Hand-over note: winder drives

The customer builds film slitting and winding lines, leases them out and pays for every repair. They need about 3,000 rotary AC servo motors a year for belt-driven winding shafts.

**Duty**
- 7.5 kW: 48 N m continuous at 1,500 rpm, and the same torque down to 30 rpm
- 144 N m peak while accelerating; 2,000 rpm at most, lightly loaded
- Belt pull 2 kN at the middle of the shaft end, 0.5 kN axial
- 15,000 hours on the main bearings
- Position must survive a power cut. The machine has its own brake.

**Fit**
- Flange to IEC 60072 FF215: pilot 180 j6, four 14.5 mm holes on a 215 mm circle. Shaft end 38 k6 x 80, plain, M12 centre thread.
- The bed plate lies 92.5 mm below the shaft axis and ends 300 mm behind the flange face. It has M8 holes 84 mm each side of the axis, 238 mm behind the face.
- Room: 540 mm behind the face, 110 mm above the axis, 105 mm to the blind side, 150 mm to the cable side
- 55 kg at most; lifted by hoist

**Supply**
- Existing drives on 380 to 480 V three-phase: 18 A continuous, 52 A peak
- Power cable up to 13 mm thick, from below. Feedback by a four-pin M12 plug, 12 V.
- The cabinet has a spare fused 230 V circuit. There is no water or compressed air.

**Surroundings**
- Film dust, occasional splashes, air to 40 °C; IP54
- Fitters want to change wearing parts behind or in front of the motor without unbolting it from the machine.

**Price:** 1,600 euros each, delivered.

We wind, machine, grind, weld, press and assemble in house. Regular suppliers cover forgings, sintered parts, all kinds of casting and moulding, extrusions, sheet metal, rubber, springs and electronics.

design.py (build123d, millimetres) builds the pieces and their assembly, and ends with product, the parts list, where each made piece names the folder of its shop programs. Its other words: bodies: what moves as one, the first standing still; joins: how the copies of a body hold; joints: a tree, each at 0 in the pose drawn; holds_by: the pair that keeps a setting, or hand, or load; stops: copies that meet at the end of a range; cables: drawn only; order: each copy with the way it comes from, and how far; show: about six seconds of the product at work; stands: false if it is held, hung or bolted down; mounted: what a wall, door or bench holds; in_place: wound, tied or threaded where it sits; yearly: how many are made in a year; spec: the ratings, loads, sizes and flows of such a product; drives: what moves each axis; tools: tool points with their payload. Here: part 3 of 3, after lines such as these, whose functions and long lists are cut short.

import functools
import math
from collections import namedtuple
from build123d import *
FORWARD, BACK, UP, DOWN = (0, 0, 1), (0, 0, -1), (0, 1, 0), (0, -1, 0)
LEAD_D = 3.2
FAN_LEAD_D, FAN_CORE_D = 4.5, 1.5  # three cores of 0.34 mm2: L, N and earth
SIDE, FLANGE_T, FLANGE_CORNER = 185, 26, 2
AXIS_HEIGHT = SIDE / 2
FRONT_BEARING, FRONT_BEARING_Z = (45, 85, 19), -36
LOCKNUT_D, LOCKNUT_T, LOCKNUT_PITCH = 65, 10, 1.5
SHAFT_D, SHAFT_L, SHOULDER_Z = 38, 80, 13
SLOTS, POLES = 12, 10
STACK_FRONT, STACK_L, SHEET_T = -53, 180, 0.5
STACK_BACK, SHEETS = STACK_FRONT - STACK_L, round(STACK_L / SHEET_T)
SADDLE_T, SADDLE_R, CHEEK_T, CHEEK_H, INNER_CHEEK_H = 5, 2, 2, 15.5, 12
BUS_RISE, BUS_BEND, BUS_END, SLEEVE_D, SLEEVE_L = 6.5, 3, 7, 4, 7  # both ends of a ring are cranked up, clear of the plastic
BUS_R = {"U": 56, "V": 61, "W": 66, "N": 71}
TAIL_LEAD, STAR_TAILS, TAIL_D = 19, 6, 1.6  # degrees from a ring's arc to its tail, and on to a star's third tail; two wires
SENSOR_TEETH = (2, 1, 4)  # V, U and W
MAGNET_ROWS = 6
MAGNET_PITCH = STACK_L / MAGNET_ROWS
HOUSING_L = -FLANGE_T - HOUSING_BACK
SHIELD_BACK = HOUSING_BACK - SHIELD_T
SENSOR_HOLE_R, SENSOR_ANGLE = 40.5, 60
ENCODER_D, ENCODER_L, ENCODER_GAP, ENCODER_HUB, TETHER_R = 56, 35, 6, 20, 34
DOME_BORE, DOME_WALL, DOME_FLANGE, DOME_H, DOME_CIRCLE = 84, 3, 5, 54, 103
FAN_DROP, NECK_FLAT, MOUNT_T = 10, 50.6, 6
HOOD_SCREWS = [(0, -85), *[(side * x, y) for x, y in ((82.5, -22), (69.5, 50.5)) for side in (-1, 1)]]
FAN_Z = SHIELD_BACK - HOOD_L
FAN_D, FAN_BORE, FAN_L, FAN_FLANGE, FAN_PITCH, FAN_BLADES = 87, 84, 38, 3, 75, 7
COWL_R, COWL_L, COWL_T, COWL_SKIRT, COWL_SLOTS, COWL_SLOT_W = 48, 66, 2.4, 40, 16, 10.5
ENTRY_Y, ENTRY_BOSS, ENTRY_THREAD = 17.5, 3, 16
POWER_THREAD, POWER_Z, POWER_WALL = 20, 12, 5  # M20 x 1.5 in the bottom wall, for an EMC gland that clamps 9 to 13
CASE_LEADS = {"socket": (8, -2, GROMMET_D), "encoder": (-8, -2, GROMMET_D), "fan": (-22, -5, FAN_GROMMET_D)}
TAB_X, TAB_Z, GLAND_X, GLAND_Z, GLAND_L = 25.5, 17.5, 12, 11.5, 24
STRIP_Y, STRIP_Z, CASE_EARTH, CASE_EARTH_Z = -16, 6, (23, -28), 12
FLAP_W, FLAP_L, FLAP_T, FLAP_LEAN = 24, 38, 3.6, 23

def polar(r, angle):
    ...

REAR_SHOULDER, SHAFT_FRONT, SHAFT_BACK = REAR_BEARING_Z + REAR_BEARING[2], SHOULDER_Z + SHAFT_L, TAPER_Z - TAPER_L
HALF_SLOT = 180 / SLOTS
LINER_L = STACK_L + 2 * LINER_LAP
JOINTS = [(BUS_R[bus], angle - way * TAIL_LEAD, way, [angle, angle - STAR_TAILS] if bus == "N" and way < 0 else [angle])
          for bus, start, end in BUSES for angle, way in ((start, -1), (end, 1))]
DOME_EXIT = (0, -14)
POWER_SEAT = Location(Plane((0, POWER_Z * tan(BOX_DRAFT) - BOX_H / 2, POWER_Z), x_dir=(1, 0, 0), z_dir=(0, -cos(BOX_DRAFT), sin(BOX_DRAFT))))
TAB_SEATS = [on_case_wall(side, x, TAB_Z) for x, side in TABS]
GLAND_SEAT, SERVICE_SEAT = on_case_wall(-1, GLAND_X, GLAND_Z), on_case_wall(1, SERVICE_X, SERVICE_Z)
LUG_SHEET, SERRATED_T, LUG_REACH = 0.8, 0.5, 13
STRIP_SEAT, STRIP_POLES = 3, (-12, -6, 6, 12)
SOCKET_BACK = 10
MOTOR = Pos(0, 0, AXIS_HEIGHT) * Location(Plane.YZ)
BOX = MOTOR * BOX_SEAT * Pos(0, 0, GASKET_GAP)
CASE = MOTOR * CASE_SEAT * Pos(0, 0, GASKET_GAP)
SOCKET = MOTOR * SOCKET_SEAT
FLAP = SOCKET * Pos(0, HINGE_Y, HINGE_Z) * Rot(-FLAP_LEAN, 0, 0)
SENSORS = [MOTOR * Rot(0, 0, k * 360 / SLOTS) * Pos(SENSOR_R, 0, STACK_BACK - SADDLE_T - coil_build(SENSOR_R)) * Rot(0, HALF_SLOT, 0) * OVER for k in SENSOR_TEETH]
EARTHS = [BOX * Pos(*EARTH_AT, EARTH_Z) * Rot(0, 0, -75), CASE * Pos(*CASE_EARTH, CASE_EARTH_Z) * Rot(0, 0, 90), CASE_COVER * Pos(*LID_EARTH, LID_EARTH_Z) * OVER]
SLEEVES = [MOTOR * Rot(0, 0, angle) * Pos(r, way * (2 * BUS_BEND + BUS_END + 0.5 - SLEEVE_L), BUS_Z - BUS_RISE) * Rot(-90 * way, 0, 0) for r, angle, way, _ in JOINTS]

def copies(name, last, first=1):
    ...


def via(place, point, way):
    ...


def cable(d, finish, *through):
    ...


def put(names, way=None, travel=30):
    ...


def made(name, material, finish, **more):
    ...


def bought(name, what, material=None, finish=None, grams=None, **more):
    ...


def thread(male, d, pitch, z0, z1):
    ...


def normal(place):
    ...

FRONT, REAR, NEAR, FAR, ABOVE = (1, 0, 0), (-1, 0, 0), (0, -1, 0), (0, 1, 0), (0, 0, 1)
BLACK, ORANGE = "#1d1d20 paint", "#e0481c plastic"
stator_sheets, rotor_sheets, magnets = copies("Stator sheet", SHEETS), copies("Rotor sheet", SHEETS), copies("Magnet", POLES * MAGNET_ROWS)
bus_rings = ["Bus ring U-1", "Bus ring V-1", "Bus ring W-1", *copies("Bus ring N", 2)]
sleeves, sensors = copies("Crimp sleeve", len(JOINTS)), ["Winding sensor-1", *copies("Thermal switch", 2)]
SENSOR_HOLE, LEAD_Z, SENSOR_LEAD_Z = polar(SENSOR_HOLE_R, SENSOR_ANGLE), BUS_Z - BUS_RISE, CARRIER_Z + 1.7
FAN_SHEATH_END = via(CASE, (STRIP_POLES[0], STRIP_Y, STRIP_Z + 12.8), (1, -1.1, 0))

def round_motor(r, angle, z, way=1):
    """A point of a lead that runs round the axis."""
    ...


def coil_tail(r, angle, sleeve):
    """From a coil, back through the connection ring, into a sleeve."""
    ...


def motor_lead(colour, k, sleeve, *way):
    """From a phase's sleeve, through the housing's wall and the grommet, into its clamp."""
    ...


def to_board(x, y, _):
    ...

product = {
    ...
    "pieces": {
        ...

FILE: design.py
        **made("Service cap", "PA6-GF30", ORANGE),
        **made("Flap bracket", "PA6-GF30", "black plastic"),
        **made("Dust flap", "PA6-GF30", "black plastic"),
        **made("Flap pad", "TPU", ORANGE),
        **made("Feedback board", "FR4", "green plastic"),
        **bought("Coil", "enamelled copper winding wire 2 x 0.95 mm, class H, 48 turns, impregnated", "copper", "copper", 285),  # 41.5 m of wire, wound onto the tooth, and its resin
        **bought("Slot liner", "aramid paper slot liner 0.3 x 186", "card", "#e8dcb0 plastic", 4),
        **bought("Slot wedge", "glass-polyester slot wedge with phase divider, 186 long, class H", "phenolic laminate", "#c8a860 plastic", 9),
        **bought("Crimp sleeve", "insulated parallel crimp connector for enamelled wire, 10 mm2", "copper", "#d8b020 plastic"),
        **bought("Magnet", "NdFeB block magnet N42SH 29.8 x 25 x 5", "steel", "nickel", 28),
        **bought("Winding sensor", "PT1000 temperature sensor", finish="white plastic"),
        **bought("Thermal switch", "sleeved miniature thermal protector, opens at 150 C", finish="white plastic"),
        **bought("Front bearing outer", "ball bearing 6209-2RS 45 x 85 x 19", "steel", "steel", 290),
        **bought("Front bearing inner", "ball bearing 6209-2RS 45 x 85 x 19", "steel", "steel", 130),
        **bought("Rear bearing outer", "ball bearing 6207-2RS 35 x 72 x 17", "steel", "steel", 200),
        **bought("Rear bearing inner", "ball bearing 6207-2RS 35 x 72 x 17", "steel", "steel", 90),
        **bought("Locknut", "self-locking bearing nut M45 x 1.5, KM9 size", "steel", "steel", 120, threads=thread(False, FRONT_BEARING[0], LOCKNUT_PITCH, 0, LOCKNUT_T)),
        **bought("Wave spring", "wave spring washer for a 72 bore, 0.6 thick, free height 4.5", "spring steel", "blackened steel", 5, flexible=True),
        **bought("Lip seal", "radial shaft seal 47 x 62 x 7 FKM", "rubber FKM", "#5a3424 rubber", 16),
        **bought("Front O-ring", "ORING 163x2", "rubber FKM"),
        **bought("Rear O-ring", "ORING 168x2", "rubber FKM"),
        **bought("Encoder O-ring", "ORING 88x2", "rubber FKM"),
        **bought("Hub O-ring", "ORING 71x2", "rubber FKM"),
        **bought("Friction ring", "ORING 3x1", "rubber EPDM"),
        **bought("Encoder case", "absolute encoder 56, 23 bit, multi-turn, 12 V, with PT1000 input", "aluminium", "aluminium", 200),
        **bought("Encoder shaft", "absolute encoder 56, 23 bit, multi-turn, 12 V, with PT1000 input", "steel", "steel", 60),
        **bought("Fan motor", "axial fan 87 x 38, sealed to IP54, EC motor 230 V 20 W 6000 rpm, 200 Pa, 40 L/s, with thermal cut-out and three-core lead (L, N, earth)", "aluminium", BLACK, 380),
        **bought("Fan wheel", "axial fan 87 x 38, sealed to IP54, EC motor 230 V 20 W 6000 rpm, 200 Pa, 40 L/s, with thermal cut-out and three-core lead (L, N, earth)", "steel", BLACK, 130),
        **bought("Fan terminals", "terminal strip, 4 poles, 250 V 6 A", finish="white plastic", grams=10),
        **bought("Power terminals", "terminal block, 3 poles, 10 mm2, 690 V 57 A", finish="#b08a4a plastic", grams=35),
        **bought("Feedback socket", "M12 panel socket, 4 pins, shielded, IP67, M16 x 1.5 with O-ring, potted lead", "brass", "nickel", 20, threads=thread(True, ENTRY_THREAD, 1.5, 0, -7)),
        **bought("Power entry plug", "blanking plug M20 x 1.5 with seal", "PA6", "black plastic", 4, threads=thread(True, POWER_THREAD, 1.5, 0, -6)),
        **bought("Entry plug", "blanking plug M16 x 1.5 with seal", "brass", "nickel", 14, threads=thread(True, ENTRY_THREAD, 1.5, 0, -6)),
        **bought("Fan gland", "cable gland M16 x 1.5, 19 across flats, with collar and bend relief", "PA6", "black plastic", 8, threads=thread(True, ENTRY_THREAD, 1.5, 0, -7)),
        **bought("Grommet", "slit rubber grommet 12 x 2.8", "rubber EPDM", "black rubber"), **bought("Fan grommet", "rubber grommet 8 x 4", "rubber EPDM", "black rubber"),
        **bought("Lead grommet", "sleeve grommet 14 x 13, three holes of 2.8", "silicone", "black rubber"),
        **bought("Port plug", "blind rubber grommet 10", "rubber EPDM", "black rubber"),
        **bought("Hinge pin", "hinge pin 3 x 24, knurled at one end", "stainless steel 303", "stainless steel"),
        **bought("Dowel", "ISO2338 6x20"), **bought("Rear lid screw", "ISO10642 M3x8", finish="blackened steel"),
        **bought("Rod nut", "ISO4032 M6"), **bought("Rod washer", "conical spring washer DIN 6796, M6, 14 x 1.5, free height 2", "spring steel", "zinc steel"),
        **bought("Earth lock washer", "serrated lock washer DIN 6798 A, M4", "spring steel", "zinc steel"), **bought("Earth lug", "crimp ring lug DIN 46234, M4", "copper", "nickel"),
        **bought("Hub screw", "ISO10642 M4x10", finish="blackened steel"), **bought("Cover screw", "ISO7380 M4x10", finish="blackened steel"),
        **bought("Foot screw", "ISO7380 M5x16", finish="blackened steel"), **bought("Pad screw", "TAPPING 2.9x9.5", finish="blackened steel"),
        **bought("Retainer screw", "ISO4762 M5x12"), **bought("Hood screw", "ISO4762 M5x12"), **bought("Encoder screw", "ISO4762 M4x20"),
        **bought("Tether screw", "ISO4762 M3x6"), **bought("Encoder cover screw", "ISO4762 M4x12"), **bought("Fan screw", "ISO4762 M4x12"),
        **bought("Box screw", "ISO4762 M4x10"), **bought("Terminal screw", "ISO4762 M3x8"), **bought("Lid screw", "ISO7380 M4x12", finish="blackened steel"),
        **bought("Earth screw", "ISO7045 M4x8"), **bought("Board screw", "ISO7045 M3x6"), **bought("Small screw", "ISO7380 M3x8"),
    },
    "bodies": {
        "frame": ["Housing-1"],
        "rotor": ["Shaft-1", "Collar-1", "Locknut-1", "Front bearing inner-1", "Rear bearing inner-1", "Encoder shaft-1", "Encoder screw-1", *copies("Balance plate", 2), *rotor_sheets, *magnets],
        "fan": ["Fan wheel-1"],
        "flap": ["Dust flap-1", "Flap pad-1", "Pad screw-1"],
    },
    "joins": [
        *[[a, b, "glue"] for stack in (stator_sheets, rotor_sheets) for a, b in zip(stack, stack[1:])],  # bonding varnish, baked under pressure
        *[[name, rotor_sheets[SHEETS * (2 * (k // POLES) + 1) // (2 * MAGNET_ROWS)], "glue"] for k, name in enumerate(magnets)],
        *[[name, stator_sheets[0], "glue"] for name in copies("Slot liner", SLOTS)],
        *[[sheet, other, "glue"] for sheet, plate in zip((rotor_sheets[0], rotor_sheets[-1]), copies("Balance plate", 2)) for other in ("Shaft-1", plate)],
        *[[name, "Housing-1", "press"] for name in stator_sheets],
        ["End insulator-1", stator_sheets[0], "glue"], ["End insulator-2", stator_sheets[-1], "glue"],
        *[[name, "End insulator-1", "glue"] for name in copies("Coil", SLOTS)],
        *[[wedge, liner, "glue"] for wedge, liner in zip(copies("Slot wedge", SLOTS), copies("Slot liner", SLOTS))],
        *[[name, f"Coil-{tooth + 1}", "glue"] for name, tooth in zip(sensors, SENSOR_TEETH)], ["Connection ring-1", "End insulator-2", "glue"],
        *[[name, bus_rings[k // 2], "crimp"] for k, name in enumerate(sleeves)],
        *[[name, "Connection ring-1", "glue"] for name in bus_rings],
        *[[name, "Shaft-1", "press"] for name in ("Collar-1", "Front bearing inner-1", "Rear bearing inner-1", *copies("Balance plate", 2))],
        ["Lip seal-1", "Hub cap-1", "press"], ["Hinge pin-1", "Flap bracket-1", "press"], ["Port plug-1", "Rear box-1", "press"],
        *[[name, "Rear box-1", "press"] for name in ("Grommet-1", "Grommet-2", "Fan grommet-1")], ["Grommet-3", "Encoder cover-1", "press"], ["Lead grommet-1", "Terminal box-1", "press"],
        ["Rear lid gasket-1", "Rear box-1", "glue"], ["Rating plate-1", "Housing-1", "glue"],
        # Screws in metal go in with threadlocker, which also seals their threads; it isn't listed
    ],
    "joints": [
        {"name": "shaft", "type": "hinge", "on": "frame", "moves": "rotor", "at": [0, 0, AXIS_HEIGHT], "axis": FRONT},
        {"name": "fan", "type": "hinge", "on": "frame", "moves": "fan", "at": [FAN_Z, 0, AXIS_HEIGHT - FAN_DROP], "axis": FRONT},
        {"name": "flap", "type": "hinge", "on": "frame", "moves": "flap", "at": list(FLAP.position), "axis": list(Plane(FLAP).x_dir), "range": [0, 180 + FLAP_LEAN], "holds_by": ["Friction ring-1", "Dust flap-1"]},
    ],
    "stops": [{"joint": "flap", "at": 0, "between": ["Dust flap-1", "Flap bracket-1"]}, {"joint": "flap", "at": 180 + FLAP_LEAN, "between": ["Flap pad-1", "Feedback socket-1"]}],
    # 3.1 N m/A with hot magnets: 48 N m at 15.4 A, 144 N m at 47 A; 2,000 rpm at most
    "drives": [{"joint": "shaft", "by": ["Coil-1", "Magnet-1"], "rated": 48, "peak": 144, "speed": 2000 * 6, "brake": False},
               {"joint": "fan", "by": ["Fan motor-1", "Fan wheel-1"], "rated": 0.02, "peak": 0.03, "speed": 6000 * 6, "brake": False}],
    "tools": [{"on": "Shaft-1", "at": [SHOULDER_Z + SHAFT_L / 2, 0, AXIS_HEIGHT], "payload_kg": 200}],
    # Power: 380 to 480 V three-phase from the drive, 15.4 A rated, 50 A peak, fused and limited there. Its screened 4 x 2.5 mm2 cable, up to 13 across,
    #   comes from below, by a gland in place of the M20 plug (on a bed plate, a swivel elbow); its cores run straight on to clamps U, V, W and the earth screw, and the lid lifts freely.
    #   Three 2.5 mm2 leads go on to the bus rings. From each end of a phase's ring two neighbouring coils in series lead to a star ring N.
    # Feedback: 12 V, 0.2 A from the drive, by the socket and the board to the encoder, whose data pair returns the same way. Both leads
    #   unplug at the board and pass their holes with their plugs on. The encoder reads the PT1000 on phase V, and the drive trips at 140 C;
    #   the thermal switches on U and W lie in series with it, so that either one trips the drive too.
    # Fan: 230 V, 0.1 A, fused in the cabinet, by the gland to the terminal strip: L, N and two bridged earth poles, wired to the rear box, its lid and the fan's frame.
    #   It drives 9 L/s through 1,350 mm2 of finned ducts; the rated loss of 450 W then leaves the winding at about 125 C in air of 40 C.
    # Earth: joint faces, screw seats and the gaskets' stop collars are masked from paint, and bond boxes, terminal lid and hood to the housing.
    #   The fan's screws bear on the plastic cowl, so its frame is earthed by the third core of its lead.
    # The stop button and safe torque off act on the drive, in its own cabinet; there is no brake.
    "cables": [
        *[coil_tail(r, angle, sleeve) for (r, _, _, tails), sleeve in zip(JOINTS, SLEEVES) for angle in tails],
        *[cable(TAIL_D, "copper", *[round_motor(60, HALF_SLOT + 2 * k * 360 / SLOTS + turn, STACK_BACK - 10.5) for turn in (-5, 5)]) for k in range(SLOTS // 2)],
        motor_lead("brown rubber", 0, SLEEVES[0], via(MOTOR, (-66, 13.4, LEAD_Z), (-1, 0, 0))),
        motor_lead("black rubber", 1, SLEEVES[3], *[round_motor(BUS_R["V"], angle, LEAD_Z) for angle in (105, 125, 143)], via(MOTOR, (-66, 17.5, LEAD_Z), (-1, -0.2, 0))),
        motor_lead("grey rubber", 2, SLEEVES[5], via(MOTOR, (-68, 22.5, LEAD_Z + 0.5), (-1, -0.5, 0.2))),
        cable(1, "white rubber", via(SENSORS[1], (0, -5, 1.2), DOWN), round_motor(58.5, 45, SENSOR_LEAD_Z), via(SENSORS[0], (0, 3, 0.8), DOWN)),
        cable(1, "white rubber", via(SENSORS[0], (0, -3, 0.8), DOWN), *[round_motor(58, angle, SENSOR_LEAD_Z) for angle in (75, 90, 105)], via(SENSORS[2], (0, 5, 1.2), DOWN)),
        cable(1.5, "white rubber", via(SENSORS[0], (-1.5, 0, 1.6), (-1, 0, 0.6)), via(MOTOR, (*polar(54, SENSOR_ANGLE), SENSOR_LEAD_Z + 0.3), (*polar(-1, SENSOR_ANGLE), 0)),
              via(MOTOR, (*polar(46, SENSOR_ANGLE), SENSOR_LEAD_Z + 0.8), (*polar(-1, SENSOR_ANGLE), 0)), via(MOTOR, (*SENSOR_HOLE, REAR_SHOULDER - 1.5), BACK),
              via(MOTOR, (*SENSOR_HOLE, SHIELD_BACK - 1), BACK), via(MOTOR, (*polar(ENCODER_D / 2, SENSOR_ANGLE), SHIELD_BACK - 16), (*polar(-1, SENSOR_ANGLE), 0))),
        cable(LEAD_D, "grey rubber", via(MOTOR, (*DOME_EXIT, SHIELD_BACK - ENCODER_GAP - ENCODER_L), BACK), via(MOTOR, (*DOME_EXIT, SHIELD_BACK - DOME_H - 6), BACK),
              via(MOTOR, (-20, -16, -378), (-1, 0, -0.3)), *to_board(*CASE_LEADS["encoder"])),
        cable(LEAD_D, "grey rubber", via(SOCKET, (0, 0, -SOCKET_BACK), BACK), via(MOTOR, (-46, -7, -324), (1, -0.2, -1.3)), via(MOTOR, (-31, -13, -352), BACK), *to_board(*CASE_LEADS["socket"])),
        cable(FAN_LEAD_D, "black rubber", via(MOTOR, (-14, -FAN_DROP - 7, FAN_Z), FORWARD), *[via(CASE, (*CASE_LEADS["fan"][:2], z), FORWARD) for z in (-7, 4.5)], FAN_SHEATH_END),
        # The fan's earth core is left longest, and runs on from the sheath's end to the free earth clamp
        cable(FAN_CORE_D, "#9acd32 rubber", FAN_SHEATH_END, via(CASE, (-6, -22.5, 17.5), (1, -1, -0.5)), via(CASE, (0.5, -26.5, 13), (1, -0.1, -0.45)), via(CASE, (STRIP_POLES[2], STRIP_Y - 5.5, GLAND_Z), UP)),
        cable(5, "black rubber", via(CASE * GLAND_SEAT, (0, 0, GLAND_L + 1), BACK), via(CASE * GLAND_SEAT, (0, 0, -8), BACK), via(CASE, (STRIP_POLES[3], STRIP_Y - 5.5, GLAND_Z), UP)),
        cable(1.8, "#9acd32 rubber", via(CASE, (STRIP_POLES[3], STRIP_Y + 5.5, GLAND_Z), UP), via(CASE, (17.5, -4.5, 13), (1, 0, 0.2)), via(EARTHS[1], (LUG_REACH + 4.5, 0, SERRATED_T + 1.8), (-1, 0, 0)), via(EARTHS[1], (LUG_REACH, 0, SERRATED_T + 1.8), (-1, 0, 0))),

        # The lid's earth wire lies in a loop, so that the lid can be laid aside
        cable(1.8, "#9acd32 rubber", via(EARTHS[2], (LUG_REACH, 0, SERRATED_T + 1.8), (1, 0, 0)), via(CASE, (8, -29, 21), (1, 0.5, 0.2)), via(CASE, (16, -14, 22), UP), via(CASE, (14, -2, 21), (-0.6, 1, -0.2)),
              via(CASE, (1, 2, 20), (-1, -0.4, -0.3)), via(CASE, (0, -5, 16), (0.8, -1, -0.7)), via(CASE, (STRIP_POLES[2], STRIP_Y + 5.5, GLAND_Z), (0.5, -1, -0.3))),
    ],
    "order": [
        {"group": "housing", "steps": [
            put(stator_sheets[0]), *[put(name, REAR, 1) for name in stator_sheets[1:]],
            put(copies("Slot liner", SLOTS), REAR, LINER_L + 5), put("End insulator-1", FRONT), put("End insulator-2", REAR),
            {"put": copies("Coil", SLOTS), "in_place": "wound"}, put(copies("Slot wedge", SLOTS), REAR, LINER_L + CHEEK_H), put(sensors, REAR), put("Connection ring-1", REAR), put(bus_rings, REAR),
            *[put(name, normal(place), SLEEVE_L + 1) for name, place in zip(sleeves, SLEEVES)],
            put("Housing-1", FRONT, HOUSING_L - 10)]},  # lowered hot over the wound stator
        {"group": "core", "steps": [
            put(rotor_sheets[0]), *[put(name, REAR, 1) for name in rotor_sheets[1:]],
            *[put(magnets[row * POLES:(row + 1) * POLES], REAR, STACK_L - row * MAGNET_PITCH + 1) for row in range(MAGNET_ROWS)]]},
        {"group": "flange", "steps": [put("Front flange-1"), put(["Front bearing inner-1", "Front bearing outer-1"], REAR), put("Bearing retainer-1", REAR),
                                      put(copies("Retainer screw", 4), REAR), put("Front O-ring-1", REAR), put("Dowel-1", REAR)]},
        # While front bearing and collar are pressed on, the shaft stands on a tubular anvil by the bare shoulder of its rear journal.
        # The rear bearing goes on last, with the anvil under the drive end, so that no press force passes through balls
        {"group": "rotor", "steps": [put("Shaft-1"), put("Balance plate-1", REAR, 260), put("@core", REAR, 250), put("Balance plate-2", REAR, 80),
                                     put("@flange", FRONT, 150), put("Locknut-1", FRONT, 120), put("Collar-1", FRONT, 110),
                                     put(["Rear bearing inner-1", "Rear bearing outer-1"], REAR, 60)]},
        {"group": "cap", "steps": [put("Hub cap-1"), put("Lip seal-1", REAR), put("Hub O-ring-1", REAR)]},
        {"group": "flap", "steps": [put("Dust flap-1"), put("Flap pad-1", normal(FLAP)), put("Pad screw-1", normal(FLAP))]},
        put("@rotor"), put("@housing", REAR, 275),
        # The nut is jammed against the rod's neck on the bench; a hexagon key then drives the rod from behind, until the nut seats
        {"group": "rods", "steps": [put(copies("Tie rod", 4)), put(copies("Rod nut", 4), FRONT)]},
        put("@rods", REAR, 260),
        {"group": "shield", "steps": [put("Rear shield-1"), put("Rear O-ring-1", FRONT), put("Wave spring-1", FRONT)]},
        put("@shield", REAR, 60), put(copies("Rod washer", 4), REAR), put(copies("Rod washer", 8, 5), REAR), put(copies("Rod nut", 8, 5), REAR),
        put("@cap", FRONT, 110), put(copies("Hub screw", 3), FRONT),
        put(["Encoder case-1", "Encoder shaft-1"], REAR), put("Encoder screw-1", REAR, 45), put(copies("Tether screw", 2), REAR, 50),
        {"group": "dome", "steps": [put("Encoder cover-1"), put("Encoder O-ring-1", FRONT), put("Grommet-3", REAR)]},
        put("@dome", REAR, 60), put(copies("Encoder cover screw", 4), REAR),
        # The leads of socket and encoder are led into the rear box by hand through the hood's open end, before the fan shuts it
        {"group": "hood", "steps": [put("Hood-1"), put("Feedback socket-1", normal(SOCKET))]},
        put("@hood", REAR, 70), put(copies("Hood screw", len(HOOD_SCREWS)), REAR, 60),
        *[put(names, normal(CASE), 35) for names in ("Rear box gasket-1", "Rear box-1", copies("Box screw", 8, 5), [*copies("Grommet", 2), "Fan grommet-1"], "Feedback board-1", copies("Board screw", 2),
                                                     "Fan terminals-1", "Small screw-1", "Earth lock washer-2", "Earth lug-2", "Earth screw-2", "Rear lid gasket-1")],
        put(["Fan motor-1", "Fan wheel-1"], REAR), put("Fan cowl-1", REAR, 50), put(copies("Fan screw", 4), REAR),
        {"group": "rear lid", "steps": [put("Rear lid-1"), *[put(name, normal(EARTHS[2])) for name in ("Earth lock washer-3", "Earth lug-3", "Earth screw-3")]]},
        put("@rear lid", normal(CASE), 35), *[put(f"Rear lid screw-{k}", normal(CASE * seat)) for k, seat in enumerate(TAB_SEATS, 1)],
        put("Fan gland-1", normal(CASE * GLAND_SEAT)), *[put(name, normal(CASE * SERVICE_SEAT)) for name in ("Port plug-1", "Service cap-1", "Small screw-2")],
        *[put(names, NEAR) for names in ("Box gasket-1", "Terminal box-1", copies("Box screw", 4), "Lead grommet-1", "Power terminals-1", copies("Terminal screw", 2),
                                         "Earth lock washer-1", "Earth lug-1", "Earth screw-1", "Lid gasket-1", "Terminal lid-1", copies("Lid screw", 3), "Entry plug-1")],
        put("Power entry plug-1", normal(BOX * POWER_SEAT)),
        *[put(names, normal(SOCKET)) for names in ("Flap bracket-1", copies("Small screw", 4, 3), "@flap", copies("Friction ring", 2))],
        put("Hinge pin-1", list(-Plane(FLAP).x_dir)),
        put("Top cover-1", ABOVE), put("Cover strap-1", ABOVE), put(copies("Cover screw", 10), ABOVE),
        put("Foot-1", NEAR), put(copies("Foot screw", 2), NEAR), put("Foot-2", FAR), put(copies("Foot screw", 4, 3), FAR), put("Rating plate-1", NEAR),
    ],
    "show": [{"move": {"flap": 180 + FLAP_LEAN}, "seconds": 0.8}, {"move": {"flap": 0}, "seconds": 0.8},
             {"move": {"shaft": 1080, "fan": 1800}, "seconds": 2.4}, {"move": {"shaft": 360, "fan": 3240}, "seconds": 2}],
    "stands": False, "mounted": ["Front flange-1", "Foot-1", "Foot-2"],
    "spec": {
        "size": [SHAFT_FRONT - FAN_Z + FAN_FLANGE + COWL_L, None, SIDE], "grams": 49000,
        "mates": [["Front flange-1", "PCD 215"], ["Shaft-1", "M12"]], "volts": 400, "watts": 7500, "ip": 54,
        "loads": [{"on": "Shaft-1", "newtons": 2000, "way": [0, 0, -1], "at": [SHOULDER_Z + SHAFT_L / 2, 0, AXIS_HEIGHT]},
                  {"on": "Shaft-1", "newtons": 500, "way": REAR, "at": [SHAFT_FRONT, 0, AXIS_HEIGHT]}, {"joint": "shaft", "newton_metres": 144}],
    },
}
